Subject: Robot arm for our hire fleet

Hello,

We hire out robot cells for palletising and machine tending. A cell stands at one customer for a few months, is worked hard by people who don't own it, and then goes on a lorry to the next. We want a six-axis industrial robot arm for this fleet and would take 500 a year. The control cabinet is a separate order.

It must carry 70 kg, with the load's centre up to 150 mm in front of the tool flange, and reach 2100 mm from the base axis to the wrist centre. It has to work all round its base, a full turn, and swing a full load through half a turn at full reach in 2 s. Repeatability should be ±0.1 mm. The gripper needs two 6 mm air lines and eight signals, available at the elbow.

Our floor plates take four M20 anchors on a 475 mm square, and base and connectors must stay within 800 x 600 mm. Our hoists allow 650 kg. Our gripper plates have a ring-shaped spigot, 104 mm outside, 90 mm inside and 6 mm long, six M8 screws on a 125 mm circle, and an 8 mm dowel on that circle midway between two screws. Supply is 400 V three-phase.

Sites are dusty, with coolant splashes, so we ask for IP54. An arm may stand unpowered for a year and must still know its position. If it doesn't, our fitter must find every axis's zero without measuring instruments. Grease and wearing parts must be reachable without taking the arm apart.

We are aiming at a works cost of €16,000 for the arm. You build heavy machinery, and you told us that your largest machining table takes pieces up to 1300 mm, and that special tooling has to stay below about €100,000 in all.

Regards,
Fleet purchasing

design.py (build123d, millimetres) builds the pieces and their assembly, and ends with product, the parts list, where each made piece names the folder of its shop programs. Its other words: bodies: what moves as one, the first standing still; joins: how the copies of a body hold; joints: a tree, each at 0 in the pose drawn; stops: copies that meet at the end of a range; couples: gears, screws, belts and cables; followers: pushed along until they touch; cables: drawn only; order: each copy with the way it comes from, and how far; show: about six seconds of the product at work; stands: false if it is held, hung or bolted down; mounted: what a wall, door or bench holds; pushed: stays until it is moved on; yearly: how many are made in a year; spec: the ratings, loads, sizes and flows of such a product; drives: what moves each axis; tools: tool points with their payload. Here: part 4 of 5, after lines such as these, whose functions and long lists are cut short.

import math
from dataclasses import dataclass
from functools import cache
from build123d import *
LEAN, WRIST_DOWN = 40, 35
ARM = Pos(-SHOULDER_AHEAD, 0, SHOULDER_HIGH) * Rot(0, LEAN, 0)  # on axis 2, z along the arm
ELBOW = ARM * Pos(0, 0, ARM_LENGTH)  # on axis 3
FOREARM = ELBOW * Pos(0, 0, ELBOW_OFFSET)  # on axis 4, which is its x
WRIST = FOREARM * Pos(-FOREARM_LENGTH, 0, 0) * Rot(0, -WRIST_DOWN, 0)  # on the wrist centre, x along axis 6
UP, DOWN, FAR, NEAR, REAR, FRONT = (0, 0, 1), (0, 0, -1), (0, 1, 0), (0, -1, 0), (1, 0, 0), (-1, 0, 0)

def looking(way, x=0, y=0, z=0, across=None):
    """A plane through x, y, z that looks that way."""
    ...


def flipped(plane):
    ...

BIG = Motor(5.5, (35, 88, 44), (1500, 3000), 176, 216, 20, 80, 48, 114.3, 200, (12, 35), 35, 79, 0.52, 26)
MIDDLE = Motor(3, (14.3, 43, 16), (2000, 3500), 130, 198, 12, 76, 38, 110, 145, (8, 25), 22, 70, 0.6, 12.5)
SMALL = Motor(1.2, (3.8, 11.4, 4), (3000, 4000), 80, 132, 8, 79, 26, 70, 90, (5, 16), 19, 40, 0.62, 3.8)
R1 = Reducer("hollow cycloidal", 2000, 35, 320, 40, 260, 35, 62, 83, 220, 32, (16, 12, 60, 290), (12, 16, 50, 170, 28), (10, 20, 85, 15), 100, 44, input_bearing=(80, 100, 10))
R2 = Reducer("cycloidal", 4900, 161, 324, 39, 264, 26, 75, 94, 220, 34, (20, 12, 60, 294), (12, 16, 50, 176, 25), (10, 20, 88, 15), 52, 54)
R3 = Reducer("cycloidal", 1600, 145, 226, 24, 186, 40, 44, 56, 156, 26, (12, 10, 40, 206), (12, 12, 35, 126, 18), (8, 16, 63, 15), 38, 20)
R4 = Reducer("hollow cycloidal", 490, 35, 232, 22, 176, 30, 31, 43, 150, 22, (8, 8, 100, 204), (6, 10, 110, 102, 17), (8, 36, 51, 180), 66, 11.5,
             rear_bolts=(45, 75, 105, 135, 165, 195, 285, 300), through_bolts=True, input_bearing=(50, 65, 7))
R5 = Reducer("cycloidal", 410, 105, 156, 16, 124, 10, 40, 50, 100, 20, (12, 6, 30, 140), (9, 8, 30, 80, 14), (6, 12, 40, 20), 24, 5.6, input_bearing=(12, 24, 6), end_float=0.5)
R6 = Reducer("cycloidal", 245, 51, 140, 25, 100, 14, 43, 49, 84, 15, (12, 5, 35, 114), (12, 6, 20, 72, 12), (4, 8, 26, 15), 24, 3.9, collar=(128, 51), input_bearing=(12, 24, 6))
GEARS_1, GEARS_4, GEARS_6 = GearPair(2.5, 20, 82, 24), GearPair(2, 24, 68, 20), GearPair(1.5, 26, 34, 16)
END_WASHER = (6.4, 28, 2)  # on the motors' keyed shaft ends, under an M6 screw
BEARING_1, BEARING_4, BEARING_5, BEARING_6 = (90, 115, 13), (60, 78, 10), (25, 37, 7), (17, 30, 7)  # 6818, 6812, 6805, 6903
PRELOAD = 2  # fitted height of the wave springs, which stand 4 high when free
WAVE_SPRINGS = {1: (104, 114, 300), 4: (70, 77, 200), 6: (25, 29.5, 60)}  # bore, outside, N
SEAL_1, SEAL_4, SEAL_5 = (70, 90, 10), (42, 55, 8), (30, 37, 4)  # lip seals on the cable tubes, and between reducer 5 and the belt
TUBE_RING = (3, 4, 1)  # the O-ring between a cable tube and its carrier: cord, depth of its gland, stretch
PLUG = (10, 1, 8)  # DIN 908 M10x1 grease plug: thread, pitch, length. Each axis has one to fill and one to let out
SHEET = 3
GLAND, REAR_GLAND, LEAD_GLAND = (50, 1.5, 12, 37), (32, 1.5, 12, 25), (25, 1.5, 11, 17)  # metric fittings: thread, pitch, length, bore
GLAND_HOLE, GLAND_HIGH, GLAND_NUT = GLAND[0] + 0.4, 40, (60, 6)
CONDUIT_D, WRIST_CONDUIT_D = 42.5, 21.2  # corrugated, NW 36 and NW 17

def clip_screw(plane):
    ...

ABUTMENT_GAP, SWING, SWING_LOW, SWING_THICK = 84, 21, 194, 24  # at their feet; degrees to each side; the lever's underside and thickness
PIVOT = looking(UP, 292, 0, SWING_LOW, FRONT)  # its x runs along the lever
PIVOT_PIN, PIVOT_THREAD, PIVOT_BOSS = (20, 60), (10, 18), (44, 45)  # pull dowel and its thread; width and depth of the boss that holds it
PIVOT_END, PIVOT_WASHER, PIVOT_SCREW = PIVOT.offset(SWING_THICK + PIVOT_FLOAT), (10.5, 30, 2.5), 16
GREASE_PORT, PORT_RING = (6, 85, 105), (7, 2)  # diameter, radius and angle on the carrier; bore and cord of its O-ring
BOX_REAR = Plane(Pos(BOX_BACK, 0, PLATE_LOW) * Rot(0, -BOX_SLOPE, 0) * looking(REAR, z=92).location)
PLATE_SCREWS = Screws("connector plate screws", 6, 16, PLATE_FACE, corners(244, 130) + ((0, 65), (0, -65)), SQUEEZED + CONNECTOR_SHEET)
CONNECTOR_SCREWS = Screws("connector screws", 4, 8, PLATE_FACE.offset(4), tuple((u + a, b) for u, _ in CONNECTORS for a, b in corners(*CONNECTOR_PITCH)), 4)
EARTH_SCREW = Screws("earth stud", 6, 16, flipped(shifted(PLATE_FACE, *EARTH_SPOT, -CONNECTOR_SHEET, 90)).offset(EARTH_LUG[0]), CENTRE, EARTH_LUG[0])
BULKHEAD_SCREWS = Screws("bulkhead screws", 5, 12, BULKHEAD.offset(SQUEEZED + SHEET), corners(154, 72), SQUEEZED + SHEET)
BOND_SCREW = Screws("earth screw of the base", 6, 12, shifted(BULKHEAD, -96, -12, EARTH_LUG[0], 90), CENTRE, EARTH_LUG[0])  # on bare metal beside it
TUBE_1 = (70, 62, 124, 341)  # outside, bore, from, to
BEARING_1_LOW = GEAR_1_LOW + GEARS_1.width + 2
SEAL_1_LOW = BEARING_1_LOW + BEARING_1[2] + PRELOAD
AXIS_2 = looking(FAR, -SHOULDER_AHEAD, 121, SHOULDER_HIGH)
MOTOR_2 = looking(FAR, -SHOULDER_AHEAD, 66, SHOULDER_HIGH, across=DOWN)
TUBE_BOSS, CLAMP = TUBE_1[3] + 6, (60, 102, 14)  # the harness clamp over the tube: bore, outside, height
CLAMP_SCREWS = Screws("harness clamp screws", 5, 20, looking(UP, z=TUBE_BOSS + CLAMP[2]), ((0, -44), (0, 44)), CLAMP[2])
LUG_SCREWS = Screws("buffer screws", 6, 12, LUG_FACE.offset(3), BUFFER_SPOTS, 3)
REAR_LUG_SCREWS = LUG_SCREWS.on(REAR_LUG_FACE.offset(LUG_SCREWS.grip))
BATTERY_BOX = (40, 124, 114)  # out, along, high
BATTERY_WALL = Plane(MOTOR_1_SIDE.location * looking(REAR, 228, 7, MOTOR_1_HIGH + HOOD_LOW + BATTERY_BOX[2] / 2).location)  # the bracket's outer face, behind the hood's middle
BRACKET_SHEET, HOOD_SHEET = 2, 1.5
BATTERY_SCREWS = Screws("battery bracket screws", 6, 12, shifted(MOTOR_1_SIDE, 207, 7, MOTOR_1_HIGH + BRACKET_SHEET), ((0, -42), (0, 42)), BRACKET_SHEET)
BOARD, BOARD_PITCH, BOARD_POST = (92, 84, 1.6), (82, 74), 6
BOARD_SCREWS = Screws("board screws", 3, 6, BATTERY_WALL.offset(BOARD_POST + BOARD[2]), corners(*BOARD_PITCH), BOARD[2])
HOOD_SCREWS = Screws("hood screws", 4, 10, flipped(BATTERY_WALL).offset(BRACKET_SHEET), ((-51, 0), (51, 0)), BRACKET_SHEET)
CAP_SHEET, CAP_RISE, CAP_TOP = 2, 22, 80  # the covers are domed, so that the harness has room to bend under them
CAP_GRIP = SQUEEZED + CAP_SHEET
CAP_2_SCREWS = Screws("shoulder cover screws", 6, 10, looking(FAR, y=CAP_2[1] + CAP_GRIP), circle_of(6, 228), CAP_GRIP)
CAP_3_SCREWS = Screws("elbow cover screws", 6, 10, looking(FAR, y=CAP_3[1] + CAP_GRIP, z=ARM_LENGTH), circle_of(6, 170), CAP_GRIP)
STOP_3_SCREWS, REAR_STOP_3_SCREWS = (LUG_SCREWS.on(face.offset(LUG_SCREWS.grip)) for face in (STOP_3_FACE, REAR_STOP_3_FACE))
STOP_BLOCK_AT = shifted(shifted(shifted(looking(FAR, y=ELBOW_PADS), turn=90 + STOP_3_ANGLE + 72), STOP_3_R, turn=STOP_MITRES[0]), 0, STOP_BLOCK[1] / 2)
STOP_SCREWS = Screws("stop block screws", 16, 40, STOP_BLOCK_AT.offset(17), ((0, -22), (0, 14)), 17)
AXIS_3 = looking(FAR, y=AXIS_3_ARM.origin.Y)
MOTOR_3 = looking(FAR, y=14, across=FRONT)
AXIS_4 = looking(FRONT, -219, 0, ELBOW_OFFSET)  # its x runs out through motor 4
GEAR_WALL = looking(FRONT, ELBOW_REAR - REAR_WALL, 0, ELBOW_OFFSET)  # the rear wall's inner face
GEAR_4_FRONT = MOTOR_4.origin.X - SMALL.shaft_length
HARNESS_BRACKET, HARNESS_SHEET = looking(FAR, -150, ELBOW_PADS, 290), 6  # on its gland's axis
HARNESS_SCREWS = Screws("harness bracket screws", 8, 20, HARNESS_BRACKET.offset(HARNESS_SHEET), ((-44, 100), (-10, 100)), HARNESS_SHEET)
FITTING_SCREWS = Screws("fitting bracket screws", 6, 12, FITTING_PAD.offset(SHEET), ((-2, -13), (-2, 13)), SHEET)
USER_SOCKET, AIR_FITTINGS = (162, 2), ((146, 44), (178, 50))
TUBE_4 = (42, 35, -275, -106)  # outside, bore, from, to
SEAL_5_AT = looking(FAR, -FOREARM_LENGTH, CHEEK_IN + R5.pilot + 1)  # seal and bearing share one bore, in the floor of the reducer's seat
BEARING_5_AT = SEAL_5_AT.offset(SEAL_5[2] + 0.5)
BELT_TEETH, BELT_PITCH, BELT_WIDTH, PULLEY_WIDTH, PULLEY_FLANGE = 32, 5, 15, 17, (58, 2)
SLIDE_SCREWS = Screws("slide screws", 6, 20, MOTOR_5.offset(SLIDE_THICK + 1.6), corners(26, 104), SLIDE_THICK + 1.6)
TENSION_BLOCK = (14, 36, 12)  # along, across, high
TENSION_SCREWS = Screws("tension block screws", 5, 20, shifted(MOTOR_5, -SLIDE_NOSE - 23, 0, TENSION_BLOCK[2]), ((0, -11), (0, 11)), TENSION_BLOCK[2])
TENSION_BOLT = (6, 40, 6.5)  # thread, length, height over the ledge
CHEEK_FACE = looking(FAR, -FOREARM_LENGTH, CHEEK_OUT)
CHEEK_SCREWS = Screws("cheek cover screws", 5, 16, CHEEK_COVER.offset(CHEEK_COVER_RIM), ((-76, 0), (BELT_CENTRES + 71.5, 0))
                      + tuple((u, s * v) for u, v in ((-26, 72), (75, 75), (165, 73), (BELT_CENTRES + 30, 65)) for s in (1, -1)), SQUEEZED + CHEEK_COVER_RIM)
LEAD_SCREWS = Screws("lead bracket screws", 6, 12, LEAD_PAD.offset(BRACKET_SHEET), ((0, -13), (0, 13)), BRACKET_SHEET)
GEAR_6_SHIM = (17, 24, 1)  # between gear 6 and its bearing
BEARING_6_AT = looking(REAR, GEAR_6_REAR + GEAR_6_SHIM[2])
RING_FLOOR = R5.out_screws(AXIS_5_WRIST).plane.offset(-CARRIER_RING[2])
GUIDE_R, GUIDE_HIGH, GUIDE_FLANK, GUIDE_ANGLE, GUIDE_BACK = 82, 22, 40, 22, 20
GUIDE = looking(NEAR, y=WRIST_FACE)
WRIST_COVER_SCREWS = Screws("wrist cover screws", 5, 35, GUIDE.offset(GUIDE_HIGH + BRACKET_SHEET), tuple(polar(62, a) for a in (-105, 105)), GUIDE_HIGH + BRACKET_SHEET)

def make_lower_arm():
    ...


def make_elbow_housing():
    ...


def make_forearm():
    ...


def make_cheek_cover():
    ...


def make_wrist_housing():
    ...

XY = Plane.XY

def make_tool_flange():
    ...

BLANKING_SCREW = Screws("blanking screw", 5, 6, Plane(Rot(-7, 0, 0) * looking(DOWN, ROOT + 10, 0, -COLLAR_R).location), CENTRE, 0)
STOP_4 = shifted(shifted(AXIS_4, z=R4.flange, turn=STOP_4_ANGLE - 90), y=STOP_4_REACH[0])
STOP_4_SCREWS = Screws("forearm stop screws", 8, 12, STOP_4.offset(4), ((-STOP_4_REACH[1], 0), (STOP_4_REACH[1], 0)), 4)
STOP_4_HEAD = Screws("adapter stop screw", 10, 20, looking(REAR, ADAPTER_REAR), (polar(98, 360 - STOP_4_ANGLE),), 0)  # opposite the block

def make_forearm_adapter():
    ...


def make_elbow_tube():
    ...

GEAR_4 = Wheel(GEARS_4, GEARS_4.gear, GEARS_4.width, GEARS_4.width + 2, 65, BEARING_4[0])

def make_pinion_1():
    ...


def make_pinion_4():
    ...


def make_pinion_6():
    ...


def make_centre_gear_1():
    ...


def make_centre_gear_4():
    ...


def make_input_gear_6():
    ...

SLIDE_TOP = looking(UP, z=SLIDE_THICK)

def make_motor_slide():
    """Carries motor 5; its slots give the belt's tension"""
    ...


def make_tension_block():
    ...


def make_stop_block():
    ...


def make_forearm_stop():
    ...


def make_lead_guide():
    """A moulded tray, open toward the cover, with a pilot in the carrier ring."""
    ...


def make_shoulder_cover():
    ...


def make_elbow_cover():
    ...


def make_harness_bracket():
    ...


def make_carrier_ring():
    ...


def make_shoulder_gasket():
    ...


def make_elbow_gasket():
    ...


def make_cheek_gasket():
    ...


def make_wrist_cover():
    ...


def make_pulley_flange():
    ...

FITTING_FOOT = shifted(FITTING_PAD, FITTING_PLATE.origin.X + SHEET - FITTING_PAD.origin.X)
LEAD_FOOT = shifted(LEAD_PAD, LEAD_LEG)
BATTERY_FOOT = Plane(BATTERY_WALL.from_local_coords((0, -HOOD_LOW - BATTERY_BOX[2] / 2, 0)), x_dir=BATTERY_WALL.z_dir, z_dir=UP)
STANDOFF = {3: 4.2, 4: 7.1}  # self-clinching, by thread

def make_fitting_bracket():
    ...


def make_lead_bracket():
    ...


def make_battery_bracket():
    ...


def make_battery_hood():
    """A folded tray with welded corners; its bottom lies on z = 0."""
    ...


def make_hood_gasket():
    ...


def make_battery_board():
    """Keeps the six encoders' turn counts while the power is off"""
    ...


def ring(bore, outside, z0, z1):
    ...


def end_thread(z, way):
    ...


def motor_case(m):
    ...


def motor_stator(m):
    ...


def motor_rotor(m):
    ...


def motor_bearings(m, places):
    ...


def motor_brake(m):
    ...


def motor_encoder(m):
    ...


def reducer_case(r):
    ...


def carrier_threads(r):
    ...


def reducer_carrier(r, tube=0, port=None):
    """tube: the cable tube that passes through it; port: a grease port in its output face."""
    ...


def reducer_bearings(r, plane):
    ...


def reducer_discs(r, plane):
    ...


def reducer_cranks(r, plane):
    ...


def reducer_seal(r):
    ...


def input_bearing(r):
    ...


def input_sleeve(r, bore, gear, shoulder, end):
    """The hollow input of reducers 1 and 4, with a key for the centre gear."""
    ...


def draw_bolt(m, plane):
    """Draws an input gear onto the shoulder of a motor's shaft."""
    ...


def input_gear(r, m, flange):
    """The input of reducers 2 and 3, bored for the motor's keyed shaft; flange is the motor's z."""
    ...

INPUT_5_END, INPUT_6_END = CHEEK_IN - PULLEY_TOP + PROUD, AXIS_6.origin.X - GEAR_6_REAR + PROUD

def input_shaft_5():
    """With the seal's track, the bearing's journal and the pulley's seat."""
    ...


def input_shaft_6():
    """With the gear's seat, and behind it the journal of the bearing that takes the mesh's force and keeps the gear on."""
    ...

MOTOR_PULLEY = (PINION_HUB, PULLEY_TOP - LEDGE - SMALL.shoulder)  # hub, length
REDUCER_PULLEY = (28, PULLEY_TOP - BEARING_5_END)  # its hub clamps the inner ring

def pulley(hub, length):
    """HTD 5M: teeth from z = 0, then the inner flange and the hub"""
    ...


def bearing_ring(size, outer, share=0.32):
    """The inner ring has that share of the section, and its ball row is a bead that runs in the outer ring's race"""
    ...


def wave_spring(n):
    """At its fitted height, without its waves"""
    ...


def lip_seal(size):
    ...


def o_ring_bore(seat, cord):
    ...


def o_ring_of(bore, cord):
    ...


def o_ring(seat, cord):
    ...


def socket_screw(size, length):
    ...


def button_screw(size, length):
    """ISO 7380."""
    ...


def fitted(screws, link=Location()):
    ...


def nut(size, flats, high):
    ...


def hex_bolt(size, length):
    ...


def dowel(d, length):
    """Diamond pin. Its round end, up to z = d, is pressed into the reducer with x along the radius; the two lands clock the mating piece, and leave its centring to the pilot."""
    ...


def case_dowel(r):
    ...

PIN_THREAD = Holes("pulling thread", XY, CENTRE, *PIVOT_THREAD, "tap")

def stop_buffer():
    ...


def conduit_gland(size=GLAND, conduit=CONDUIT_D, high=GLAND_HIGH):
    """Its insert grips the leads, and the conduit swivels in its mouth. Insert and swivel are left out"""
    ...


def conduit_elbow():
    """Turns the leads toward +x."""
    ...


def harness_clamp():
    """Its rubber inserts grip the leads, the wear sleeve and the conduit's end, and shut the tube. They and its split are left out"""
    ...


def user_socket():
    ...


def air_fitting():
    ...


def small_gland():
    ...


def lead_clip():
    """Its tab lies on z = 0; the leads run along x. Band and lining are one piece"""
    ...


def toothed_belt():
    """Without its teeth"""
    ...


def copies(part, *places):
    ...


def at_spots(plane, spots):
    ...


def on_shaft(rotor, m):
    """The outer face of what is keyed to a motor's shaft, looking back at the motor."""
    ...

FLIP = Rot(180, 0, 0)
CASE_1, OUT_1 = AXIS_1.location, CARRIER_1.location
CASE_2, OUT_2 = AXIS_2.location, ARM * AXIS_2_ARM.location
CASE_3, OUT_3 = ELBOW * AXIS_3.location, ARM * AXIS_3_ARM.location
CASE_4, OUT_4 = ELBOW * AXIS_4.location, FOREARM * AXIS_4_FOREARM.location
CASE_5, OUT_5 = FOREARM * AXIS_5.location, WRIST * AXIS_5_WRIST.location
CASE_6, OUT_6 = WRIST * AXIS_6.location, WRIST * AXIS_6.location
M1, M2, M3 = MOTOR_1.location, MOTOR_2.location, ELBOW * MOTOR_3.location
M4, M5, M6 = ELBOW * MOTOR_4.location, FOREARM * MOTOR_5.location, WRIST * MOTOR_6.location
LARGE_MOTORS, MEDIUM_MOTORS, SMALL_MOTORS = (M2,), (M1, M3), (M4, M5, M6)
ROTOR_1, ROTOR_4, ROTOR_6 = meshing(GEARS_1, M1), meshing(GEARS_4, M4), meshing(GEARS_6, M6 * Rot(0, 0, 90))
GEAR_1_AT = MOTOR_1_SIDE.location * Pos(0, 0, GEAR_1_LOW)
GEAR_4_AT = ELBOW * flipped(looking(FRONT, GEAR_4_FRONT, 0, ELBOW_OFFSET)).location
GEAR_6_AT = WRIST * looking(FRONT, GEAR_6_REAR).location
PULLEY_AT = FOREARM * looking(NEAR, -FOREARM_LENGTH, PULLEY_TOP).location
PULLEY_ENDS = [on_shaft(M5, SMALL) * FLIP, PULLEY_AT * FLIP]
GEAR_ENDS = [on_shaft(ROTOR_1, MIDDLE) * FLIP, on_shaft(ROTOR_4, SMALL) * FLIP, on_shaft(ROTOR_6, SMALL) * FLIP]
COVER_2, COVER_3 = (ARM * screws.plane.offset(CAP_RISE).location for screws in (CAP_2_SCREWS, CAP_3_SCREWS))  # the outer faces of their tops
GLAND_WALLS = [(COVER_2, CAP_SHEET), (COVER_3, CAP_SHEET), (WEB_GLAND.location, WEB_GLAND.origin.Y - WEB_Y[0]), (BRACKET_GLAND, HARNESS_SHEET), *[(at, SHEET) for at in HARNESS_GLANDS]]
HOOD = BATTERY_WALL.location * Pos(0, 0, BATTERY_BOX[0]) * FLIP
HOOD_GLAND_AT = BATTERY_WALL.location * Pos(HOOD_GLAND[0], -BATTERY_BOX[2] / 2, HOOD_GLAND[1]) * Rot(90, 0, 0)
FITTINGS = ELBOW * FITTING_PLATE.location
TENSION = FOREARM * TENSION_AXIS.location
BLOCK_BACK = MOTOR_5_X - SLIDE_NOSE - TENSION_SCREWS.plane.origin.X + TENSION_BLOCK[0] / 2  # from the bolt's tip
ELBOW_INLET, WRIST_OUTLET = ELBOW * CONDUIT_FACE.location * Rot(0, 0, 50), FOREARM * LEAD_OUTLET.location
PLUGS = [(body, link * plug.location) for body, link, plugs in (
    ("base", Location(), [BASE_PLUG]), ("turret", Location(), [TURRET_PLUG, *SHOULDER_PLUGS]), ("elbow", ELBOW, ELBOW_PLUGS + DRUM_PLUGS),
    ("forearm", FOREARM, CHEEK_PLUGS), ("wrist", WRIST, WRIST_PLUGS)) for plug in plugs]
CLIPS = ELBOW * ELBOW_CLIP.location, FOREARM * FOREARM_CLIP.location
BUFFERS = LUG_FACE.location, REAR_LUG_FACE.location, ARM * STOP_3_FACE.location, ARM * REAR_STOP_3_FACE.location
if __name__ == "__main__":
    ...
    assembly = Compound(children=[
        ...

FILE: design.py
        CASE_1 * case_dowel(R1),  # Case 1 dowel-1
        *fitted(R1.out_screws(), OUT_1),  # Carrier 1 screw
        OUT_1 * R1.dowel_place(XY) * dowel(*R1.dowel[:2]),  # Carrier 1 dowel-1
        GEAR_1_AT * make_centre_gear_1(),  # Centre gear 1-1
        on_shaft(ROTOR_1, MIDDLE) * make_pinion_1(),  # Pinion 1-1
        Pos(0, 0, BEARING_1_LOW) * bearing_ring(BEARING_1, False),  # Bearing 1 inner ring-1
        Pos(0, 0, BEARING_1_LOW) * bearing_ring(BEARING_1, True),  # Bearing 1 outer ring-1
        Pos(0, 0, SEAL_1_LOW - PRELOAD) * wave_spring(1),  # Wave spring 1-1
        Pos(0, 0, SEAL_1_LOW) * lip_seal(SEAL_1),  # Tube seal 1-1
        Pos(0, 0, TUBE_BOSS) * harness_clamp(),  # Harness clamp-1
        *fitted(CLAMP_SCREWS),  # Clamp screw
        *copies(stop_buffer(), *BUFFERS),  # Stop buffer
        *copies(button_screw(LUG_SCREWS.size, LUG_SCREWS.length), *LUG_SCREWS.places(), *REAR_LUG_SCREWS.places(), *STOP_3_SCREWS.places(ARM), *REAR_STOP_3_SCREWS.places(ARM)),  # Buffer screw
        BATTERY_FOOT.location * make_battery_bracket(),  # Battery bracket-1
        *fitted(BATTERY_SCREWS),  # Battery bracket screw
        *copies(ring(3, STANDOFF[3], 0, BRACKET_SHEET + BOARD_POST), *at_spots(BATTERY_WALL.offset(-BRACKET_SHEET).location, BOARD_SCREWS.spots)),  # Board post
        BATTERY_WALL.offset(BOARD_POST).location * make_battery_board(),  # Battery board-1
        *fitted(BOARD_SCREWS),  # Board screw
        BATTERY_WALL.location * make_hood_gasket(),  # Hood gasket-1
        HOOD * make_battery_hood(),  # Battery hood-1
        *copies(ring(4, STANDOFF[4], 0, BATTERY_BOX[0]), *at_spots(HOOD, HOOD_SCREWS.spots)),  # Hood post
        *fitted(HOOD_SCREWS),  # Hood screw
        HOOD_GLAND_AT * small_gland(),  # Battery gland-1
        *copies(nut(12, 18, 6), HOOD_GLAND_AT * Pos(0, 0, -HOOD_SHEET - 6), *at_spots(FITTINGS * Pos(0, 0, -SHEET - 6), AIR_FITTINGS)),  # Fitting nut
        CASE_2 * reducer_case(R2),  # Reducer 2 case-1
        *reducer_bearings(R2, CASE_2),  # Reducer 2 main bearing
        CASE_2 * reducer_seal(R2),  # Reducer 2 seal-1
        CASE_2 * Pos(0, 0, R2.ring) * o_ring(R2.pilot_d, 3),  # Reducer 2 O-ring-1
        OUT_2 * reducer_carrier(R2),  # Reducer 2 carrier-1
        *reducer_discs(R2, OUT_2),  # Reducer 2 disc
        *reducer_cranks(R2, OUT_2),  # Reducer 2 crank
        CASE_2 * Rot(0, 0, 90) * input_gear(R2, BIG, MOTOR_2.origin.Y - AXIS_2.origin.Y),  # Reducer 2 input-1
        *fitted(R2.case_screws(), CASE_2),  # Case 2 screw
        CASE_2 * case_dowel(R2),  # Case 2 dowel-1
        *fitted(R2.out_screws(), OUT_2),  # Carrier 2 screw
        OUT_2 * R2.dowel_place(XY) * dowel(*R2.dowel[:2]),  # Carrier 2 dowel-1
        ARM * make_lower_arm(),  # Lower arm-1
        ARM * CAP_2_SCREWS.plane.offset(-CAP_GRIP).location * make_shoulder_gasket(),  # Shoulder gasket-1
        ARM * CAP_3_SCREWS.plane.offset(-CAP_GRIP).location * make_elbow_gasket(),  # Elbow gasket-1
        COVER_2 * Pos(0, 0, -CAP_SHEET) * FLIP * make_shoulder_cover(),  # Shoulder cover-1
        COVER_3 * Pos(0, 0, -CAP_SHEET) * FLIP * make_elbow_cover(),  # Elbow cover-1
        *(fitted(CAP_2_SCREWS, ARM) + fitted(CAP_3_SCREWS, ARM)),  # Arm cover screw
        *copies(conduit_gland(), *[at for at, _ in GLAND_WALLS[:4]]),  # Conduit gland
        *copies(nut(GLAND[0], *GLAND_NUT), *[at * Pos(0, 0, -wall - GLAND_NUT[1]) for at, wall in GLAND_WALLS]),  # Gland nut
        ELBOW * make_elbow_housing(),  # Elbow housing-1
        ELBOW * STOP_BLOCK_AT.location * make_stop_block(),  # Stop block-1
        *fitted(STOP_SCREWS, ELBOW),  # Stop screw
        ELBOW * HARNESS_BRACKET.location * make_harness_bracket(),  # Harness bracket-1
        *fitted(HARNESS_SCREWS, ELBOW),  # Harness bracket screw
        CASE_3 * reducer_case(R3),  # Reducer 3 case-1
        *reducer_bearings(R3, CASE_3),  # Reducer 3 main bearing
        CASE_3 * reducer_seal(R3),  # Reducer 3 seal-1
        CASE_3 * Pos(0, 0, R3.ring) * o_ring(R3.pilot_d, 3),  # Reducer 3 O-ring-1
        OUT_3 * reducer_carrier(R3),  # Reducer 3 carrier-1
        *reducer_discs(R3, OUT_3),  # Reducer 3 disc
        *reducer_cranks(R3, OUT_3),  # Reducer 3 crank
        CASE_3 * Rot(0, 0, 180) * input_gear(R3, MIDDLE, MOTOR_3.origin.Y - AXIS_3.origin.Y),  # Reducer 3 input-1
        *fitted(R3.case_screws(), CASE_3),  # Case 3 screw
        CASE_3 * case_dowel(R3),  # Case 3 dowel-1
        *fitted(R3.out_screws(), OUT_3),  # Carrier 3 screw
        OUT_3 * R3.dowel_place(XY) * dowel(*R3.dowel[:2]),  # Carrier 3 dowel-1
        CASE_4 * reducer_case(R4),  # Reducer 4 case-1
        *reducer_bearings(R4, CASE_4),  # Reducer 4 main bearing
        CASE_4 * reducer_seal(R4),  # Reducer 4 seal-1
        CASE_4 * Pos(0, 0, R4.ring) * o_ring(R4.pilot_d, 3),  # Reducer 4 O-ring-1
        OUT_4 * reducer_carrier(R4, TUBE_4[0]),  # Reducer 4 carrier-1
        *reducer_discs(R4, OUT_4),  # Reducer 4 disc
        *reducer_cranks(R4, OUT_4),  # Reducer 4 crank
        CASE_4 * input_sleeve(R4, TUBE_4[0] + 4, GEAR_4, AXIS_4.origin.X - GEAR_4_FRONT, AXIS_4.origin.X - GEAR_WALL.origin.X - BEARING_4[2]),  # Reducer 4 input-1
        CASE_4 * input_bearing(R4),  # Reducer 4 input bearing-1
        *fitted(R4.case_screws(), CASE_4),  # Case 4 screw
        CASE_4 * case_dowel(R4),  # Case 4 dowel-1
        *fitted(R4.out_screws(), OUT_4),  # Carrier 4 screw
        OUT_4 * R4.dowel_place(XY) * dowel(*R4.dowel[:2]),  # Carrier 4 dowel-1
        GEAR_4_AT * make_centre_gear_4(),  # Centre gear 4-1
        on_shaft(ROTOR_4, SMALL) * make_pinion_4(),  # Pinion 4-1
        ELBOW * flipped(GEAR_WALL).location * bearing_ring(BEARING_4, False),  # Bearing 4 inner ring-1
        ELBOW * flipped(GEAR_WALL).location * bearing_ring(BEARING_4, True),  # Bearing 4 outer ring-1
        ELBOW * flipped(GEAR_WALL).offset(BEARING_4[2]).location * wave_spring(4),  # Wave spring 4-1
        ELBOW * flipped(GEAR_WALL).offset(BEARING_4[2] + PRELOAD).location * lip_seal(SEAL_4),  # Tube seal 4-1
        ELBOW_INLET * conduit_elbow(),  # Rear conduit elbow-1
        ELBOW * FITTING_FOOT.location * make_fitting_bracket(),  # Fitting bracket-1
        *(fitted(FITTING_SCREWS, ELBOW) + fitted(LEAD_SCREWS, FOREARM)),  # Bracket screw
        FITTINGS * Pos(*USER_SOCKET) * user_socket(),  # User socket-1
        FITTINGS * Pos(*USER_SOCKET, -SHEET - 10) * nut(20, 30, 10),  # Socket nut-1
        *copies(air_fitting(), *at_spots(FITTINGS, AIR_FITTINGS)),  # Air fitting
        FOREARM * make_forearm_adapter(),  # Forearm adapter-1
        *fitted(BLANKING_SCREW, FOREARM),  # Blanking screw
        *fitted(STOP_4_HEAD, FOREARM),  # Adapter stop screw
        ELBOW * STOP_4.location * make_forearm_stop(),  # Forearm stop-1
        *copies(button_screw(STOP_4_SCREWS.size, STOP_4_SCREWS.length), *STOP_4_SCREWS.places(ELBOW)),  # Forearm stop screw
        FOREARM * looking(REAR, TUBE_4[2]).location * make_elbow_tube(),  # Elbow tube-1
        OUT_4 * Pos(0, 0, R4.out - TUBE_RING[1] / 2) * o_ring_of(TUBE_4[0] - TUBE_RING[2], TUBE_RING[0]),  # Tube 4 O-ring-1
        FOREARM * make_forearm(),  # Forearm-1
        FOREARM * CHEEK_FACE.location * make_cheek_gasket(),  # Cheek gasket-1
        FOREARM * make_cheek_cover(),  # Cheek cover-1
        *fitted(CHEEK_SCREWS, FOREARM),  # Cheek screw
        M5 * SLIDE_TOP.location * FLIP * make_motor_slide(),  # Motor slide-1
        *fitted(SLIDE_SCREWS, FOREARM),  # Slide screw
        FOREARM * TENSION_SCREWS.plane.offset(-TENSION_BLOCK[2]).location * make_tension_block(),  # Tension block-1
        *fitted(TENSION_SCREWS, FOREARM),  # Block screw
        TENSION * Pos(0, 0, TENSION_BOLT[1]) * hex_bolt(*TENSION_BOLT[:2]),  # Tension bolt-1
        TENSION * Pos(0, 0, BLOCK_BACK) * nut(6, 10, 5.2),  # Lock nut-1
        on_shaft(M5, SMALL) * pulley(*MOTOR_PULLEY),  # Motor pulley-1
        PULLEY_AT * pulley(*REDUCER_PULLEY),  # Reducer pulley-1
        *copies(make_pulley_flange(), *PULLEY_ENDS),  # Pulley flange
        PULLEY_AT * Pos(0, 0, (PULLEY_WIDTH - BELT_WIDTH) / 2) * toothed_belt(),  # Belt-1
        FOREARM * BEARING_5_AT.location * bearing_ring(BEARING_5, False),  # Bearing 5 inner ring-1

        FOREARM * BEARING_5_AT.location * bearing_ring(BEARING_5, True),  # Bearing 5 outer ring-1
        FOREARM * SEAL_5_AT.location * lip_seal(SEAL_5),  # Shaft seal 5-1
        FOREARM * LEAD_FOOT.location * make_lead_bracket(),  # Lead bracket-1
        WRIST_OUTLET * conduit_gland(LEAD_GLAND, WRIST_CONDUIT_D, 16),  # Lead gland-1
        WRIST_OUTLET * Pos(0, 0, -BRACKET_SHEET - 5) * nut(LEAD_GLAND[0], 30, 5),  # Lead gland nut-1
        *copies(lead_clip(), *CLIPS),  # Lead clip
        *[screw for at in CLIPS for screw in fitted(clip_screw(XY), at)],  # Clip screw
        CASE_5 * reducer_case(R5),  # Reducer 5 case-1
        *reducer_bearings(R5, CASE_5),  # Reducer 5 main bearing
        CASE_5 * reducer_seal(R5),  # Reducer 5 seal-1
        CASE_5 * Pos(0, 0, R5.ring) * o_ring(R5.pilot_d, 3),  # Reducer 5 O-ring-1
        OUT_5 * reducer_carrier(R5),  # Reducer 5 carrier-1
        *reducer_discs(R5, OUT_5),  # Reducer 5 disc
        *reducer_cranks(R5, OUT_5),  # Reducer 5 crank
        CASE_5 * input_shaft_5(),  # Reducer 5 input-1
        CASE_5 * input_bearing(R5),  # Reducer 5 input bearing-1
        *fitted(R5.case_screws(), CASE_5),  # Case 5 screw
        CASE_5 * case_dowel(R5),  # Case 5 dowel-1
        *fitted(R5.out_screws(), OUT_5),  # Carrier 5 screw
        OUT_5 * R5.dowel_place(XY) * dowel(*R5.dowel[:2]),  # Carrier 5 dowel-1
        WRIST * make_wrist_housing(),  # Wrist housing-1
        WRIST * RING_FLOOR.location * make_carrier_ring(),  # Carrier ring-1
        WRIST * GUIDE.location * make_lead_guide(),  # Lead guide-1
        WRIST * GUIDE.offset(GUIDE_HIGH).location * make_wrist_cover(),  # Wrist cover-1
        *fitted(WRIST_COVER_SCREWS, WRIST),  # Wrist cover screw
        CASE_6 * reducer_case(R6),  # Reducer 6 case-1
        *reducer_bearings(R6, CASE_6),  # Reducer 6 main bearing
        CASE_6 * reducer_seal(R6),  # Reducer 6 seal-1
        CASE_6 * Pos(0, 0, R6.ring) * o_ring(R6.pilot_d, 3),  # Reducer 6 O-ring-1
        OUT_6 * reducer_carrier(R6),  # Reducer 6 carrier-1
        *reducer_discs(R6, OUT_6),  # Reducer 6 disc
        *reducer_cranks(R6, OUT_6),  # Reducer 6 crank
        CASE_6 * input_shaft_6(),  # Reducer 6 input-1
        CASE_6 * input_bearing(R6),  # Reducer 6 input bearing-1
        *fitted(R6.case_screws(), CASE_6),  # Case 6 screw
        CASE_6 * case_dowel(R6),  # Case 6 dowel-1
        *fitted(R6.out_screws(), OUT_6),  # Carrier 6 screw
        OUT_6 * R6.dowel_place(XY) * dowel(*R6.dowel[:2]),  # Carrier 6 dowel-1
        GEAR_6_AT * make_input_gear_6(),  # Input gear 6-1
        GEAR_6_AT * FLIP * ring(GEAR_6_SHIM[0] + 0.1, GEAR_6_SHIM[1], 0, GEAR_6_SHIM[2]),  # Gear shim-1
        WRIST * BEARING_6_AT.location * bearing_ring(BEARING_6, False, 0.58),  # Bearing 6 inner ring-1
        WRIST * BEARING_6_AT.location * bearing_ring(BEARING_6, True, 0.58),  # Bearing 6 outer ring-1
        WRIST * BEARING_6_AT.offset(BEARING_6[2]).location * wave_spring(6),  # Wave spring 6-1
        on_shaft(ROTOR_6, SMALL) * make_pinion_6(),  # Pinion 6-1
        WRIST * make_tool_flange(),  # Tool flange-1
        *copies(ring(*END_WASHER[:2], 0, END_WASHER[2]), *GEAR_ENDS),  # End washer
        *copies(socket_screw(6, 16), *[end * Pos(0, 0, END_WASHER[2]) for end in GEAR_ENDS + PULLEY_ENDS]),  # End screw
        *(fitted(draw_bolt(BIG, XY), M2) + fitted(draw_bolt(MIDDLE, XY), M3)),  # Draw bolt
        *copies(motor_case(BIG), *LARGE_MOTORS),  # Large motor case
        *copies(motor_stator(BIG), *LARGE_MOTORS),  # Large motor stator
        *copies(motor_rotor(BIG), M2),  # Large motor rotor
        *motor_bearings(BIG, LARGE_MOTORS),  # Large motor bearing
        *copies(motor_brake(BIG), *LARGE_MOTORS),  # Large motor brake
        *copies(motor_encoder(BIG), *LARGE_MOTORS),  # Large motor encoder
        *copies(Pos(0, 0, 3) * o_ring(BIG.pilot, 2), M2),  # Large motor O-ring
        *[screw for at in LARGE_MOTORS for screw in fitted(BIG.screws(XY), at)],  # Large motor screw
        *copies(motor_case(MIDDLE), *MEDIUM_MOTORS),  # Medium motor case
        *copies(motor_stator(MIDDLE), *MEDIUM_MOTORS),  # Medium motor stator
        *copies(motor_rotor(MIDDLE), ROTOR_1, M3),  # Medium motor rotor
        *motor_bearings(MIDDLE, MEDIUM_MOTORS),  # Medium motor bearing
        *copies(motor_brake(MIDDLE), *MEDIUM_MOTORS),  # Medium motor brake
        *copies(motor_encoder(MIDDLE), *MEDIUM_MOTORS),  # Medium motor encoder
        *copies(Pos(0, 0, 3) * o_ring(MIDDLE.pilot, 2), M1, M3),  # Medium motor O-ring
        *[screw for at in MEDIUM_MOTORS for screw in fitted(MIDDLE.screws(XY), at)],  # Medium motor screw
        *copies(motor_case(SMALL), *SMALL_MOTORS),  # Small motor case
        *copies(motor_stator(SMALL), *SMALL_MOTORS),  # Small motor stator
        *copies(motor_rotor(SMALL), ROTOR_4, M5, ROTOR_6),  # Small motor rotor
        *motor_bearings(SMALL, SMALL_MOTORS),  # Small motor bearing
        *copies(motor_brake(SMALL), *SMALL_MOTORS),  # Small motor brake
        *copies(motor_encoder(SMALL), *SMALL_MOTORS),  # Small motor encoder
        *copies(Pos(0, 0, 3) * o_ring(SMALL.pilot, 2), *SMALL_MOTORS),  # Small motor O-ring
        *[screw for at in SMALL_MOTORS for screw in fitted(SMALL.screws(XY), at)],  # Small motor screw
    ])


# ================================================================ Product
def xyz(vector):
    return [round(v, 3) for v in Vector(vector)]


def axis_of(place, sign=1):
    return xyz(Plane(place).z_dir * sign)


def run(name, last, first=1):
    return [f"{name}-{k}" for k in range(first, last + 1)]


def each(*names):
    return [f"{name}-1" for name in names]


# ---------------------------------------------------------------- Pieces
WHITE, BLACK, BRIGHT, DARK = "white paint", "black paint", "zinc steel", "blackened steel"
PRECOATED = " with pre-applied thread lock DIN 267-27"  # for screws that clamp less than their diameter, and so stretch too little to stay tight
REDUCERS = {1: R1, 2: R2, 3: R3, 4: R4, 5: R5, 6: R6}
MOTORS = {"Large": BIG, "Medium": MIDDLE, "Small": SMALL}
MOTOR_OF = {1: ("Medium", 1), 2: ("Large", 1), 3: ("Medium", 2), 4: ("Small", 1), 5: ("Small", 2), 6: ("Small", 3)}


def made(material, finish, *names):
    return {name: {"folder": name.lower().replace(" ", "_"), "material": material, "finish": finish} for name in names}


def bought(title, finish, material=None, grams=None, threads=None):
    more = {"material": material, "grams": grams and round(grams, 1), "threads": threads}
    return {"bought": title, "finish": finish, **{word: value for word, value in more.items() if value}}


def cap_screw(screws, finish=DARK, lock=""):
    return bought(f"ISO4762 M{screws.size}x{screws.length}{lock}", finish)


def diamond_pin(d, length):
    return bought(f"diamond locating pin {d} x {length}, hardened, round end m6 x {d}", "steel", "steel", 0.00785 * dowel(d, length).volume)


def thread(d, pitch, length, male=True):
    return [{"male": male, "d": d, "pitch": pitch, "from": [0, 0, 0], "to": [0, 0, -length if male else length]}]


def reducer_pieces(n, r):
    """Each part with its share of the unit's mass."""
    parts = {"case": (0.35, r.rear_bolts and r.case_screws().tapped(through=r.flange).threads()), "main bearing": (0.028, None), "seal": (0.003, None),
             "carrier": (0.37, not r.through_bolts and carrier_threads(r).threads()), "disc": (0.082, None), "crank": (0.01, None),
             "input": (0.027, n == 5 and end_thread(INPUT_5_END, DOWN).threads())}
    if r.input_bearing:
        parts["input bearing"] = (7.85e-6 * input_bearing(r).volume / r.kg, None)
    finishes = {"case": WHITE if n > 3 else DARK, "seal": "black plastic"}
    return {**{f"Reducer {n} {part}": bought(r.title, finishes.get(part, "steel"), "steel", 1000 * r.kg * share, threads) for part, (share, threads) in parts.items()},
            f"Reducer {n} O-ring": bought(f"ORING {o_ring_bore(r.pilot_d, 3)}x3", "black rubber"),
            f"Case {n} screw": cap_screw(r.case_screws()), f"Carrier {n} screw": cap_screw(r.out_screws(), BRIGHT if n == 6 else DARK),
            f"Carrier {n} dowel": diamond_pin(*r.dowel[:2]), f"Case {n} dowel": diamond_pin(r.dowel[0], 2 * r.dowel[0])}


def motor_pieces(size, m):
    parts = {"case": (0.3, BLACK, "aluminium"), "stator": (0.33, "copper", "steel"), "rotor": (0.21, "steel", "steel"), "bearing": (0.009, "steel", "steel"),
             "brake": (0.12, DARK, "steel"), "encoder": (0.022, "black plastic", "aluminium")}
    return {**{f"{size} motor {part}": bought(m.title, finish, material, 1000 * m.kg * share, part == "rotor" and end_thread(m.shaft_length, UP).threads())
               for part, (share, finish, material) in parts.items()},
            f"{size} motor O-ring": bought(f"ORING {o_ring_bore(m.pilot, 2)}x2", "black rubber"), f"{size} motor screw": cap_screw(m.screws(XY))}


PIECES = {
    **made("ductile iron", WHITE, "Base", "Turret", "Lower arm", "Elbow housing"),
    **made("aluminium A356", WHITE, "Forearm", "Cheek cover", "Wrist housing"),  # forearm and wrist in the T6 temper
    **made("alloy steel 42CrMo4", DARK, "Tool flange"),
    **made("alloy steel 42CrMo4", WHITE, "Swing stop"),  # cast, quenched and tempered
    **made("steel C45", WHITE, "Forearm adapter"),
    **made("steel C45", "steel", "Base tube", "Elbow tube"),
    **made("case-hardening steel 16MnCr5", "steel", "Pinion 1", "Pinion 4", "Pinion 6", "Centre gear 1", "Centre gear 4", "Input gear 6"),
    **made("steel C45", DARK, "Stop block", "Forearm stop"),
    **made("wear steel 450 HB", DARK, "Carrier ring"),
    **made("mild steel S235", DARK, "Motor slide", "Tension block"),
    **made("mild steel S235", BRIGHT, "Connector plate"),
    **made("mild steel S235", BLACK, "Harness bracket"),
    **made("steel DC01", WHITE, "Shoulder cover", "Elbow cover"),
    **made("steel DC01", BLACK, "Wrist cover", "Fitting bracket", "Lead bracket", "Battery bracket", "Battery hood"),
    **made("steel DC01", BRIGHT, "Pulley flange", "Harness plate"),
    **made("FR4", "green plastic", "Battery board"),
    **made("PA6", "black plastic", "Lead guide"),
    **made("rubber NBR", "black rubber", "Connector gasket", "Harness gasket", "Shoulder gasket", "Elbow gasket", "Cheek gasket", "Hood gasket"),
    **{name: piece for n, r in REDUCERS.items() for name, piece in reducer_pieces(n, r).items()},
    **{name: piece for size, m in MOTORS.items() for name, piece in motor_pieces(size, m).items()},
    **{f"Bearing {n} {side} ring": bought(title, "steel", "steel", grams) for side in ("inner", "outer")
       for n, title, grams in ((1, "deep groove ball bearing 6818 C3, 90 x 115 x 13", 140), (4, "deep groove ball bearing 6812 C3, 60 x 78 x 10", 52),
                               (5, "deep groove ball bearing 6805-2RS, greased for life, 25 x 37 x 7", 11), (6, "deep groove ball bearing 6903 C3, 17 x 30 x 7", 9))},
    **{f"Wave spring {n}": bought(f"bearing preload wave spring {bore} x {outside}, {2 * PRELOAD} free, {newtons} N at {PRELOAD}", DARK, "spring steel", outside ** 2 / 1200)
       for n, (bore, outside, newtons) in WAVE_SPRINGS.items()},
    "Gear shim": bought("shim ring DIN 988 {} x {} x {}".format(*GEAR_6_SHIM), "steel", "steel", 2),
    **{name: bought(f"timing pulley HTD {BELT_TEETH}-5M-{BELT_WIDTH}, hub {hub} x {length:g}, bore {SMALL.shaft} H7 with keyway", DARK, "steel", grams)
       for name, (hub, length), grams in (("Motor pulley", MOTOR_PULLEY, 300), ("Reducer pulley", REDUCER_PULLEY, 255))},
    **{f"Tube seal {n}": bought("rotary shaft seal DIN 3760 A {} x {} x {}".format(*size), "black rubber", "rubber NBR", grams) for n, size, grams in ((1, SEAL_1, 40), (4, SEAL_4, 14))},
    "Shaft seal 5": bought("rotary shaft seal {} x {} x {}".format(*SEAL_5), "black rubber", "rubber NBR", 3),
    **{f"Tube {n} O-ring": bought(f"ORING {tube[0] - TUBE_RING[2]}x{TUBE_RING[0]}", "black rubber") for n, tube in ((1, TUBE_1), (4, TUBE_4))},
    "Port O-ring": bought("ORING {}x{}".format(*PORT_RING), "black rubber"),
    **{name: cap_screw(screws, BRIGHT) for name, screws in {
        "Plate screw": PLATE_SCREWS, "Connector screw": CONNECTOR_SCREWS, "Earth screw": EARTH_SCREW, "Cheek screw": CHEEK_SCREWS, "Wrist cover screw": WRIST_COVER_SCREWS,
        "Bond screw": BOND_SCREW, "Clamp screw": CLAMP_SCREWS, "Blanking screw": BLANKING_SCREW}.items()},
    **{name: cap_screw(screws, BRIGHT, PRECOATED) for name, screws in {
        "Harness plate screw": BULKHEAD_SCREWS, "Battery bracket screw": BATTERY_SCREWS, "Board screw": BOARD_SCREWS, "Hood screw": HOOD_SCREWS, "Arm cover screw": CAP_2_SCREWS,
        "Bracket screw": FITTING_SCREWS, "Harness bracket screw": HARNESS_SCREWS}.items()},
    **{name: cap_screw(screws) for name, screws in {"Slide screw": SLIDE_SCREWS, "Block screw": TENSION_SCREWS, "Stop screw": STOP_SCREWS}.items()},
    "Clip screw": cap_screw(clip_screw(XY), DARK, PRECOATED),
    "Adapter stop screw": cap_screw(STOP_4_HEAD, DARK, PRECOATED),
    "Forearm stop screw": bought(f"ISO7380 M{STOP_4_SCREWS.size}x{STOP_4_SCREWS.length}{PRECOATED}", DARK),
    "Buffer screw": bought(f"ISO7380 M{LUG_SCREWS.size}x{LUG_SCREWS.length}{PRECOATED}", DARK),
    "Pivot pin": bought("hardened dowel pin with internal thread ISO 8735 {} m6 x {}".format(*PIVOT_PIN), "steel", "steel", 135, PIN_THREAD.threads()),
    "Pivot washer": bought("large washer ISO 7093, {} x {} x {}".format(*PIVOT_WASHER), BRIGHT, "steel", 12),
    "Pivot screw": bought(f"ISO7380 M{PIVOT_THREAD[0]}x{PIVOT_SCREW}{PRECOATED}", BRIGHT),
    "End screw": bought(f"ISO4762 M6x16{PRECOATED}", DARK),
    "Draw bolt": cap_screw(draw_bolt(BIG, XY)),
    "End washer": bought("shaft end washer 6.4 x 28 x 2", DARK, "steel", 9),
    "Washer": bought("ISO7089 M6", BRIGHT),
    "Tension bolt": bought("ISO4017 M{}x{}".format(*TENSION_BOLT), BRIGHT),
    "Lock nut": bought("ISO4032 M6", BRIGHT),
    "Earth nut": bought("ISO4032 M6", BRIGHT),
    "Earth terminal": bought("ring terminal DIN 46234 6-6", "tin", "copper", 2),
    "Fitting nut": bought("ISO4035 M12x1.5", DARK),
    "Socket nut": bought("ISO4035 M20x1.5", DARK),
    "Board post": bought(f"STANDOFF M3x{BRACKET_SHEET + BOARD_POST}", BRIGHT),
    "Hood post": bought(f"STANDOFF M4x{BATTERY_BOX[0]}", DARK),
    "Battery gland": bought("GLAND M12", "black plastic"),
    "Grease plug": bought("screw plug DIN 908 M10x1", BRIGHT, "steel", 7, thread(*PLUG)),  # set in thread sealant, without a ring of its own
    "Stop buffer": bought("stop pad 36 x 36 x 10, 95 Shore A, on a 3 mm steel back", "white plastic", "TPU", 38),  # pad and back are one piece
    "Belt": bought("toothed belt HTD 620-5M-15", "black rubber", "rubber CR", 35),
    "Connector": bought("heavy-duty plug connector, size 16B bulkhead housing with keyed modular inserts, 500 V 40 A", "grey paint", "aluminium", 320),
    "Conduit gland": bought("straight swivel conduit fitting M50x1.5, NW 36, with a strain-relief insert for several leads", "black plastic", "PA6", 85, thread(*GLAND[:3])),
    "Harness gland": bought("cable gland M50x1.5 with a clamping insert for several leads", "black plastic", "PA6", 85, thread(*GLAND[:3])),
    "Lead gland": bought("straight conduit fitting M25x1.5, NW 17, with a strain-relief insert for two leads", "black plastic", "PA6", 14, thread(*LEAD_GLAND[:3])),
    "Rear conduit elbow": bought("swept angled fitting M32x1.5 with a strain-relief insert for four leads", "black plastic", "PA6", 70, thread(*REAR_GLAND[:3])),
    "Gland nut": bought("conduit lock nut M50x1.5", "black plastic", "PA6", 8, thread(*GLAND[:2], GLAND_NUT[1], male=False)),
    "Lead gland nut": bought("conduit lock nut M25x1.5", "black plastic", "PA6", 2, thread(*LEAD_GLAND[:2], 5, male=False)),
    "Harness clamp": bought("split round cable entry 60, with clamping inserts for 16 leads, IP 54", "black plastic", "PA6", 110),
    "User socket": bought("circular panel socket M20x1.5, 12 pins, 24 V 2 A, with cap", "dark grey paint", "zinc", 85, thread(20, 1.5, 14)),
    "Air fitting": bought("bulkhead push-in air fitting M12x1.5 for 6 mm hose", "dark grey paint", "brass", 28, thread(12, 1.5, 12)),
    "Lead clip": bought("rubber-lined P-clip DIN 3016, 20 x 15", DARK, "steel", 14),
}


# ---------------------------------------------------------------- Bodies and joints
def motor_body(n):
    size, k = MOTOR_OF[n]
    return [f"{size} motor {part}-{k}" for part in ("case", "stator", "brake", "encoder")] + run(f"{size} motor bearing", 2 * k, 2 * k - 1)


def rotor(n):
    return "{} motor rotor-{}".format(*MOTOR_OF[n])


def motor_ring(n):
    return "{} motor O-ring-{}".format(*MOTOR_OF[n])


def motor_screws(n):
    size, k = MOTOR_OF[n]
    return run(f"{size} motor screw", 4 * k, 4 * k - 3)


def mounted_motor(n):
    return motor_body(n) + motor_screws(n) + [motor_ring(n)]


def case_parts(n):
    return each(f"Reducer {n} case", f"Reducer {n} seal") + run(f"Reducer {n} main bearing", 2)


def carrier_parts(n):
    return each(f"Reducer {n} carrier") + run(f"Reducer {n} disc", 2) + run(f"Reducer {n} crank", 3)


def input_parts(n):
    return each(f"Reducer {n} input", f"Reducer {n} input bearing")


def case_screws(n):
    return run(f"Case {n} screw", REDUCERS[n].case_bolts[0])


def carrier_screws(n):
    return run(f"Carrier {n} screw", REDUCERS[n].out_bolts[0])


def case_side(n):
    return case_parts(n) + case_screws(n) + each(f"Reducer {n} O-ring", f"Case {n} dowel")


def carrier_side(n):
    return carrier_parts(n) + carrier_screws(n) + each(f"Carrier {n} dowel")


def plugs(body):
    return [f"Grease plug-{k}" for k, (on, _) in enumerate(PLUGS, 1) if on == body]


BODIES = {
    "base": each("Base", "Base tube", "Tube 1 O-ring", "Port O-ring", "Connector plate", "Connector gasket", "Harness plate", "Harness gasket", "Earth screw", "Bond screw", "Earth nut", "Washer")
    + plugs("base") + run("Earth terminal", 2) + run("Plate screw", 6) + run("Connector", 2) + run("Connector screw", 8) + run("Harness plate screw", 4) + run("Harness gland", 2)
    + run("Gland nut", 6, 5) + carrier_side(1) + each("Pivot pin", "Pivot washer", "Pivot screw"),
    "swing stop": each("Swing stop"),
    "turret": each("Turret", "Bearing 1 outer ring", "Wave spring 1", "Tube seal 1", "Harness clamp", "Battery bracket", "Battery board", "Battery hood", "Hood gasket", "Battery gland", "Fitting nut")
    + plugs("turret") + ["Conduit gland-3", "Gland nut-3"] + run("Clamp screw", 2) + run("Stop buffer", 2) + run("Buffer screw", 4) + run("Battery bracket screw", 2) + run("Board post", 4) + run("Board screw", 4)
    + run("Hood post", 2) + run("Hood screw", 2) + case_side(1) + case_side(2) + mounted_motor(1) + mounted_motor(2),
    "lower arm": each("Lower arm", "Shoulder cover", "Shoulder gasket", "Elbow cover", "Elbow gasket") + run("Stop buffer", 4, 3) + run("Buffer screw", 8, 5) + run("Arm cover screw", 12)
    + run("Conduit gland", 2) + run("Gland nut", 2) + carrier_side(2) + carrier_side(3),
    "elbow": each("Elbow housing", "Stop block", "Forearm stop", "Harness bracket", "Bearing 4 outer ring", "Wave spring 4", "Tube seal 4", "Rear conduit elbow", "Fitting bracket", "User socket", "Socket nut",
                  "Lead clip", "Clip screw") + ["Conduit gland-4", "Gland nut-4"] + run("Stop screw", 2) + run("Harness bracket screw", 2) + run("Air fitting", 2) + run("Fitting nut", 3, 2)
    + run("Bracket screw", 2) + plugs("elbow") + run("Forearm stop screw", 2) + case_side(3) + case_side(4) + mounted_motor(3) + mounted_motor(4),
    "forearm": each("Forearm", "Forearm adapter", "Blanking screw", "Adapter stop screw", "Elbow tube", "Cheek cover", "Cheek gasket", "Motor slide", "Tension block", "Tension bolt", "Lock nut", "Belt",
                    "Bearing 5 outer ring", "Lead bracket", "Lead gland", "Lead gland nut", "Tube 4 O-ring", "Shaft seal 5") + ["Lead clip-2", "Clip screw-2"] + plugs("forearm")
    + run("Cheek screw", len(CHEEK_SCREWS.spots)) + run("Slide screw", 4) + run("Washer", 5, 2) + run("Block screw", 2) + run("Bracket screw", 4, 3) + carrier_side(4) + case_side(5) + mounted_motor(5),
    "wrist": each("Wrist housing", "Carrier ring", "Lead guide", "Wrist cover", "Bearing 6 outer ring", "Wave spring 6") + plugs("wrist") + run("Wrist cover screw", 2)
    + carrier_side(5) + case_side(6) + mounted_motor(6),
    "flange": each("Tool flange") + carrier_side(6),
    "rotor 1": [rotor(1), "Pinion 1-1", "End washer-1", "End screw-1"],
    "rotor 2": [rotor(2), "Reducer 2 input-1", "Draw bolt-1"],
    "rotor 3": [rotor(3), "Reducer 3 input-1", "Draw bolt-2"],
    "rotor 4": [rotor(4), "Pinion 4-1", "End washer-2", "End screw-2"],
    "rotor 5": [rotor(5), "Motor pulley-1", "Pulley flange-1", "End screw-4"],
    "rotor 6": [rotor(6), "Pinion 6-1", "End washer-3", "End screw-3"],
    "input 1": input_parts(1) + each("Centre gear 1", "Bearing 1 inner ring"),
    "input 4": input_parts(4) + each("Centre gear 4", "Bearing 4 inner ring"),
    "input 5": input_parts(5) + each("Reducer pulley", "Bearing 5 inner ring") + ["Pulley flange-2", "End screw-5"],
    "input 6": input_parts(6) + each("Input gear 6", "Gear shim", "Bearing 6 inner ring"),
}
LINKS = ("base", "turret", "lower arm", "elbow", "forearm", "wrist", "flange")
# By axis: reducer, motor, the link that carries them, which way the axis looks, range from the pose, degrees a second, and the peak Nm that the amplifier allows.
# The ranges are the controller's, which brakes the axes before their ends. The swing stop of axis 1 and the padded stops of axes 2 and 3 lie 2 degrees past both ends,
# and catch a link that is jogged too far or sinks with its brake released; after a crash at speed the lever or the pads are renewed.
# The steel stop of axis 4 lies 3 degrees past both ends, and keeps the fitter from zeroing it a whole turn out
AXES = {1: (CASE_1, M1, "turret", -1, (-180, 180), 140, 4700),
        2: (CASE_2, M2, "turret", 1, (-135 - LEAN, 80 - LEAN), 110, 8000),
        3: (CASE_3, M3, "elbow", 1, (-70, 180), 140, 4000),
        4: (CASE_4, M4, "elbow", 1, (-158, 158), 230, 900),
        5: (CASE_5, M5, "forearm", -1, (WRIST_DOWN - 125, WRIST_DOWN + 125), 200, 950),
        6: (CASE_6, M6, "wrist", 1, (-360, 360), 320, 600)}
EFFICIENCY = 0.8  # from a motor's shaft to its joint
STAGES = {1: (GEARS_1, "Centre gear 1-1"), 4: (GEARS_4, "Centre gear 4-1"), 6: (GEARS_6, "Input gear 6-1")}


def rated_torque(n):
    """What the motor gives through its gearing, or what the reducer bears."""
    ratio = REDUCERS[n].ratio * (STAGES[n][0].ratio if n in STAGES else 1)
    return min(int(MOTORS[MOTOR_OF[n][0]].torque[0] * ratio * EFFICIENCY / 5) * 5, REDUCERS[n].rated)


def hinge(name, on, moves, place, sign, **more):
    return {"name": name, "type": "hinge", "on": on, "moves": moves, "at": xyz(place.position), "axis": axis_of(place, sign), **more}


JOINTS, COUPLES, DRIVES = [], [], []
for n, (case, motor, carried_by, sign, travel, speed, peak) in AXES.items():
    first = f"input {n}" if f"input {n}" in BODIES else f"rotor {n}"
    JOINTS += [hinge(f"axis {n}", LINKS[n - 1], LINKS[n], case, sign, range=list(travel))]
    JOINTS += [hinge(body, carried_by, body, place, sign * round(Plane(case).z_dir.dot(Plane(place).z_dir))) for body, place in {first: case, f"rotor {n}": motor}.items()]
    COUPLES += [{"follows": first, "drive": f"axis {n}", "ratio": REDUCERS[n].ratio * (-1 if n in (3, 4) else 1), "between": each(f"Reducer {n} input", f"Reducer {n} carrier"), "unit": True}]
    if n in STAGES:
        COUPLES += [{"follows": f"rotor {n}", "drive": first, "ratio": -STAGES[n][0].ratio, "between": [f"Pinion {n}-1", STAGES[n][1]]}]
    DRIVES += [{"joint": f"axis {n}", "by": [motor_body(n)[1], rotor(n)], "rated": rated_torque(n), "peak": peak, "speed": speed, "brake": True}]
COUPLES += [{"follows": "rotor 5", "drive": "input 5", "between": each("Motor pulley", "Reducer pulley"), "belt": "Belt-1"}]
JOINTS += [hinge("swing stop", "base", "swing stop", PIVOT.location, 1, range=[-SWING, SWING])]

# The screws of reducers, motors and the elbow's stop block are set in liquid threadlocker, and are grade 12.9 at the reducers; those through carrier 4 have sealant under their heads
JOINS = [[*each(a, b), "press"] for a, b in (
    ("Base tube", "Base"), ("Pivot pin", "Base"), ("Elbow tube", "Forearm adapter"), ("Tube seal 1", "Turret"), ("Tube seal 4", "Elbow housing"), ("Bearing 1 inner ring", "Reducer 1 input"),
    ("Bearing 4 inner ring", "Reducer 4 input"), ("Bearing 5 outer ring", "Forearm"), ("Bearing 6 inner ring", "Reducer 6 input"), ("Shaft seal 5", "Forearm"),
    ("Tube 1 O-ring", "Base tube"), ("Tube 4 O-ring", "Elbow tube"),  # stretched on, and squeezed by the carrier
    *[(f"{part.title()} {n} dowel", f"Reducer {n} {part}") for n in REDUCERS for part in ("case", "carrier")])]
JOINS += [[post, "Battery bracket-1", "press"] for post in run("Board post", 4)] + [[post, "Battery hood-1", "press"] for post in run("Hood post", 2)]  # clinched


# ---------------------------------------------------------------- Order of assembly; the base stands on trestles until the screws under its dome are in
def put(names, place=None, travel=40, sign=1):
    """Brings copies in along a place's z."""
    names = [names] if isinstance(names, str) else names
    return {"put": names} if place is None else {"put": names, "from": axis_of(place, sign), "travel": travel}


def group(name, *steps):
    return {"group": name, "steps": list(steps)}


def reducer_unit(n):
    return case_parts(n) + carrier_parts(n) + input_parts(n) * (n == 5)


def ringed_reducer(n):
    return [put(reducer_unit(n)), put(f"Carrier {n} dowel-1", AXES[n][0]), put(each(f"Reducer {n} O-ring", f"Case {n} dowel"), AXES[n][0], 50, -1)]


def bearing(n):
    return each(f"Bearing {n} inner ring", f"Bearing {n} outer ring")


def fit_input(n, *shims):
    """Gear and bearing are pressed on while the loose input stands on the anvil; then it slides into its reducer."""
    case = AXES[n][0]
    on_shaft_end = [put(names, case, 60, -1) for names in (STAGES[n][1], *shims, bearing(n))]
    return [group(f"input {n}", put(input_parts(n)), *on_shaft_end), put(f"@input {n}", case, 130, -1)]


def fit_reducer(n):
    case = AXES[n][0]
    return [group(f"reducer {n}", *ringed_reducer(n)), put(f"@reducer {n}", case, 120), put(case_screws(n), case, 130)]


def fit_motor(n):
    motor = AXES[n][1]
    on_end = [put(name, motor, 100) for name in BODIES[f"rotor {n}"][1:]]
    return [group(f"motor {n}", put(motor_body(n) + [rotor(n)]), put(motor_ring(n), motor, 90), *on_end), put(f"@motor {n}", motor, 180, -1), put(motor_screws(n), motor, 280, -1)]


def fit_plugs(body, travel=30):
    return [put(f"Grease plug-{k}", place, travel) for k, (on, place) in enumerate(PLUGS, 1) if on == body]


def fit_buffer(k):
    return [put(f"Stop buffer-{k}", BUFFERS[k - 1]), put(run("Buffer screw", 2 * k, 2 * k - 1), BUFFERS[k - 1])]


def fit_gland(k):
    at = GLAND_WALLS[k - 1][0]
    return [put(f"Conduit gland-{k}", at), put(f"Gland nut-{k}", at, 30, -1)]


def fit_cover(name, k):
    cover = GLAND_WALLS[k - 1][0]
    return [put(f"{name} gasket-1", cover), group(f"{name.lower()} cover", put(f"{name} cover-1"), *fit_gland(k)), put(f"@{name.lower()} cover", cover), put(run("Arm cover screw", 6 * k, 6 * k - 5), cover)]


REAR_PLATE, WALL = BOX_REAR.location, BATTERY_WALL.location
ORDER = [
    put("Base-1"), put("Base tube-1", CASE_1, 40, -1), put("Tube 1 O-ring-1", CASE_1, 210, -1), put("Port O-ring-1", CASE_1, 20, -1), *fit_plugs("base", 90),
    *[put(name, PIVOT.location, 30) for name in each("Pivot pin", "Swing stop", "Pivot washer", "Pivot screw")],
    group("turret", put("Turret-1"), put("Tube seal 1-1", CASE_1, 200), put("Wave spring 1-1", CASE_1, 200),
          group("reducer 1", *ringed_reducer(1), *fit_input(1)), put("@reducer 1", CASE_1, 180), put(case_screws(1), CASE_1, 130)),
    put("@turret", CASE_1, 220, -1), put(carrier_screws(1), CASE_1, 180), *fit_plugs("turret", 140),
    {"put": ["Harness clamp-1"], "path": [[0, 0, 12], [130, -130, 0]]}, put(run("Clamp screw", 2), CASE_1, 40, -1), *fit_gland(3),

    group("battery box", put("Battery bracket-1"), put(run("Board post", 4), WALL, 15, -1), put("Battery board-1", WALL), put(run("Board screw", 4), WALL),
          put("Hood gasket-1", WALL), group("battery hood", put("Battery hood-1"), put(run("Hood post", 2), WALL, 50), put("Battery gland-1", HOOD_GLAND_AT), put("Fitting nut-1", HOOD_GLAND_AT, 15, -1)),
          put("@battery hood", WALL, 50), put(run("Hood screw", 2), WALL, 20, -1)),
    put("@battery box", CASE_1, 40, -1), put(run("Battery bracket screw", 2), CASE_1, 130, -1),
    *fit_motor(1), *fit_reducer(2), *fit_motor(2), *fit_buffer(1), *fit_buffer(2),
    put("Lower arm-1", CASE_2, 150), put(carrier_screws(2), CASE_2, 120),
    *fit_buffer(3), *fit_buffer(4),
    group("elbow", put("Elbow housing-1"), put("Tube seal 4-1", CASE_4, 130), put("Wave spring 4-1", CASE_4, 130), put("Stop block-1", CASE_3), put(run("Stop screw", 2), CASE_3, 70),
          group("harness bracket", put("Harness bracket-1"), *fit_gland(4)), put("@harness bracket", CASE_3), put(run("Harness bracket screw", 2), CASE_3),
          put("Lead clip-1", CLIPS[0]), put("Clip screw-1", CLIPS[0]), *fit_reducer(3), *fit_plugs("elbow")),
    put("@elbow", CASE_3, 100, -1), put(carrier_screws(3), CASE_3, 110), *fit_motor(3),
    group("forearm", put("Forearm-1"), put("Forearm adapter-1", CASE_4, 20, -1), put("Blanking screw-1", FOREARM * BLANKING_SCREW.plane.location, 20), put("Adapter stop screw-1", CASE_4, 40, -1),
          put("Elbow tube-1", CASE_4, 30, -1), put("Tube 4 O-ring-1", CASE_4, 170, -1),
          group("reducer 4", *ringed_reducer(4), put("Forearm stop-1", CASE_4), put(run("Forearm stop screw", 2), CASE_4)), put("@reducer 4", CASE_4, 200, -1), put(carrier_screws(4), CASE_4, 160, -1), *fit_input(4)),
    put("@forearm", CASE_4, 130), put(case_screws(4), CASE_4, 130, -1), put("Rear conduit elbow-1", ELBOW_INLET, 30), *fit_motor(4),
    put(bearing(5), CASE_5), put("Shaft seal 5-1", CASE_5), *fit_reducer(5), *fit_plugs("forearm"),
    put("Wrist housing-1", CASE_5, 60), put("Carrier ring-1", CASE_5, 150), put(carrier_screws(5), CASE_5, 150),
    put("Lead guide-1", CASE_5, 130), put("Wrist cover-1", CASE_5, 100), put(run("Wrist cover screw", 2), CASE_5, 60), *fit_plugs("wrist"), put("Wave spring 6-1", CASE_6, 80),
    group("reducer 6", *ringed_reducer(6), *fit_input(6, "Gear shim-1")), *fit_reducer(6)[1:],
    put("Tool flange-1", CASE_6), put(carrier_screws(6), CASE_6), *fit_motor(6),
    {"put": ["Lead clip-2"], "path": [xyz(Plane(CLIPS[1]).x_dir * -22), xyz(Plane(CLIPS[1]).z_dir * 170)]}, put("Clip screw-2", CLIPS[1], 170),
    group("motor 5", put(motor_body(5) + [rotor(5)]), put(motor_ring(5), M5, 60), put("Motor slide-1", M5, 50), put(motor_screws(5), M5, 170, -1), put("Motor pulley-1", M5, 50)),
    put("@motor 5", M5, 220), put(run("Washer", 5, 2), M5), put(run("Slide screw", 4), M5, 60),
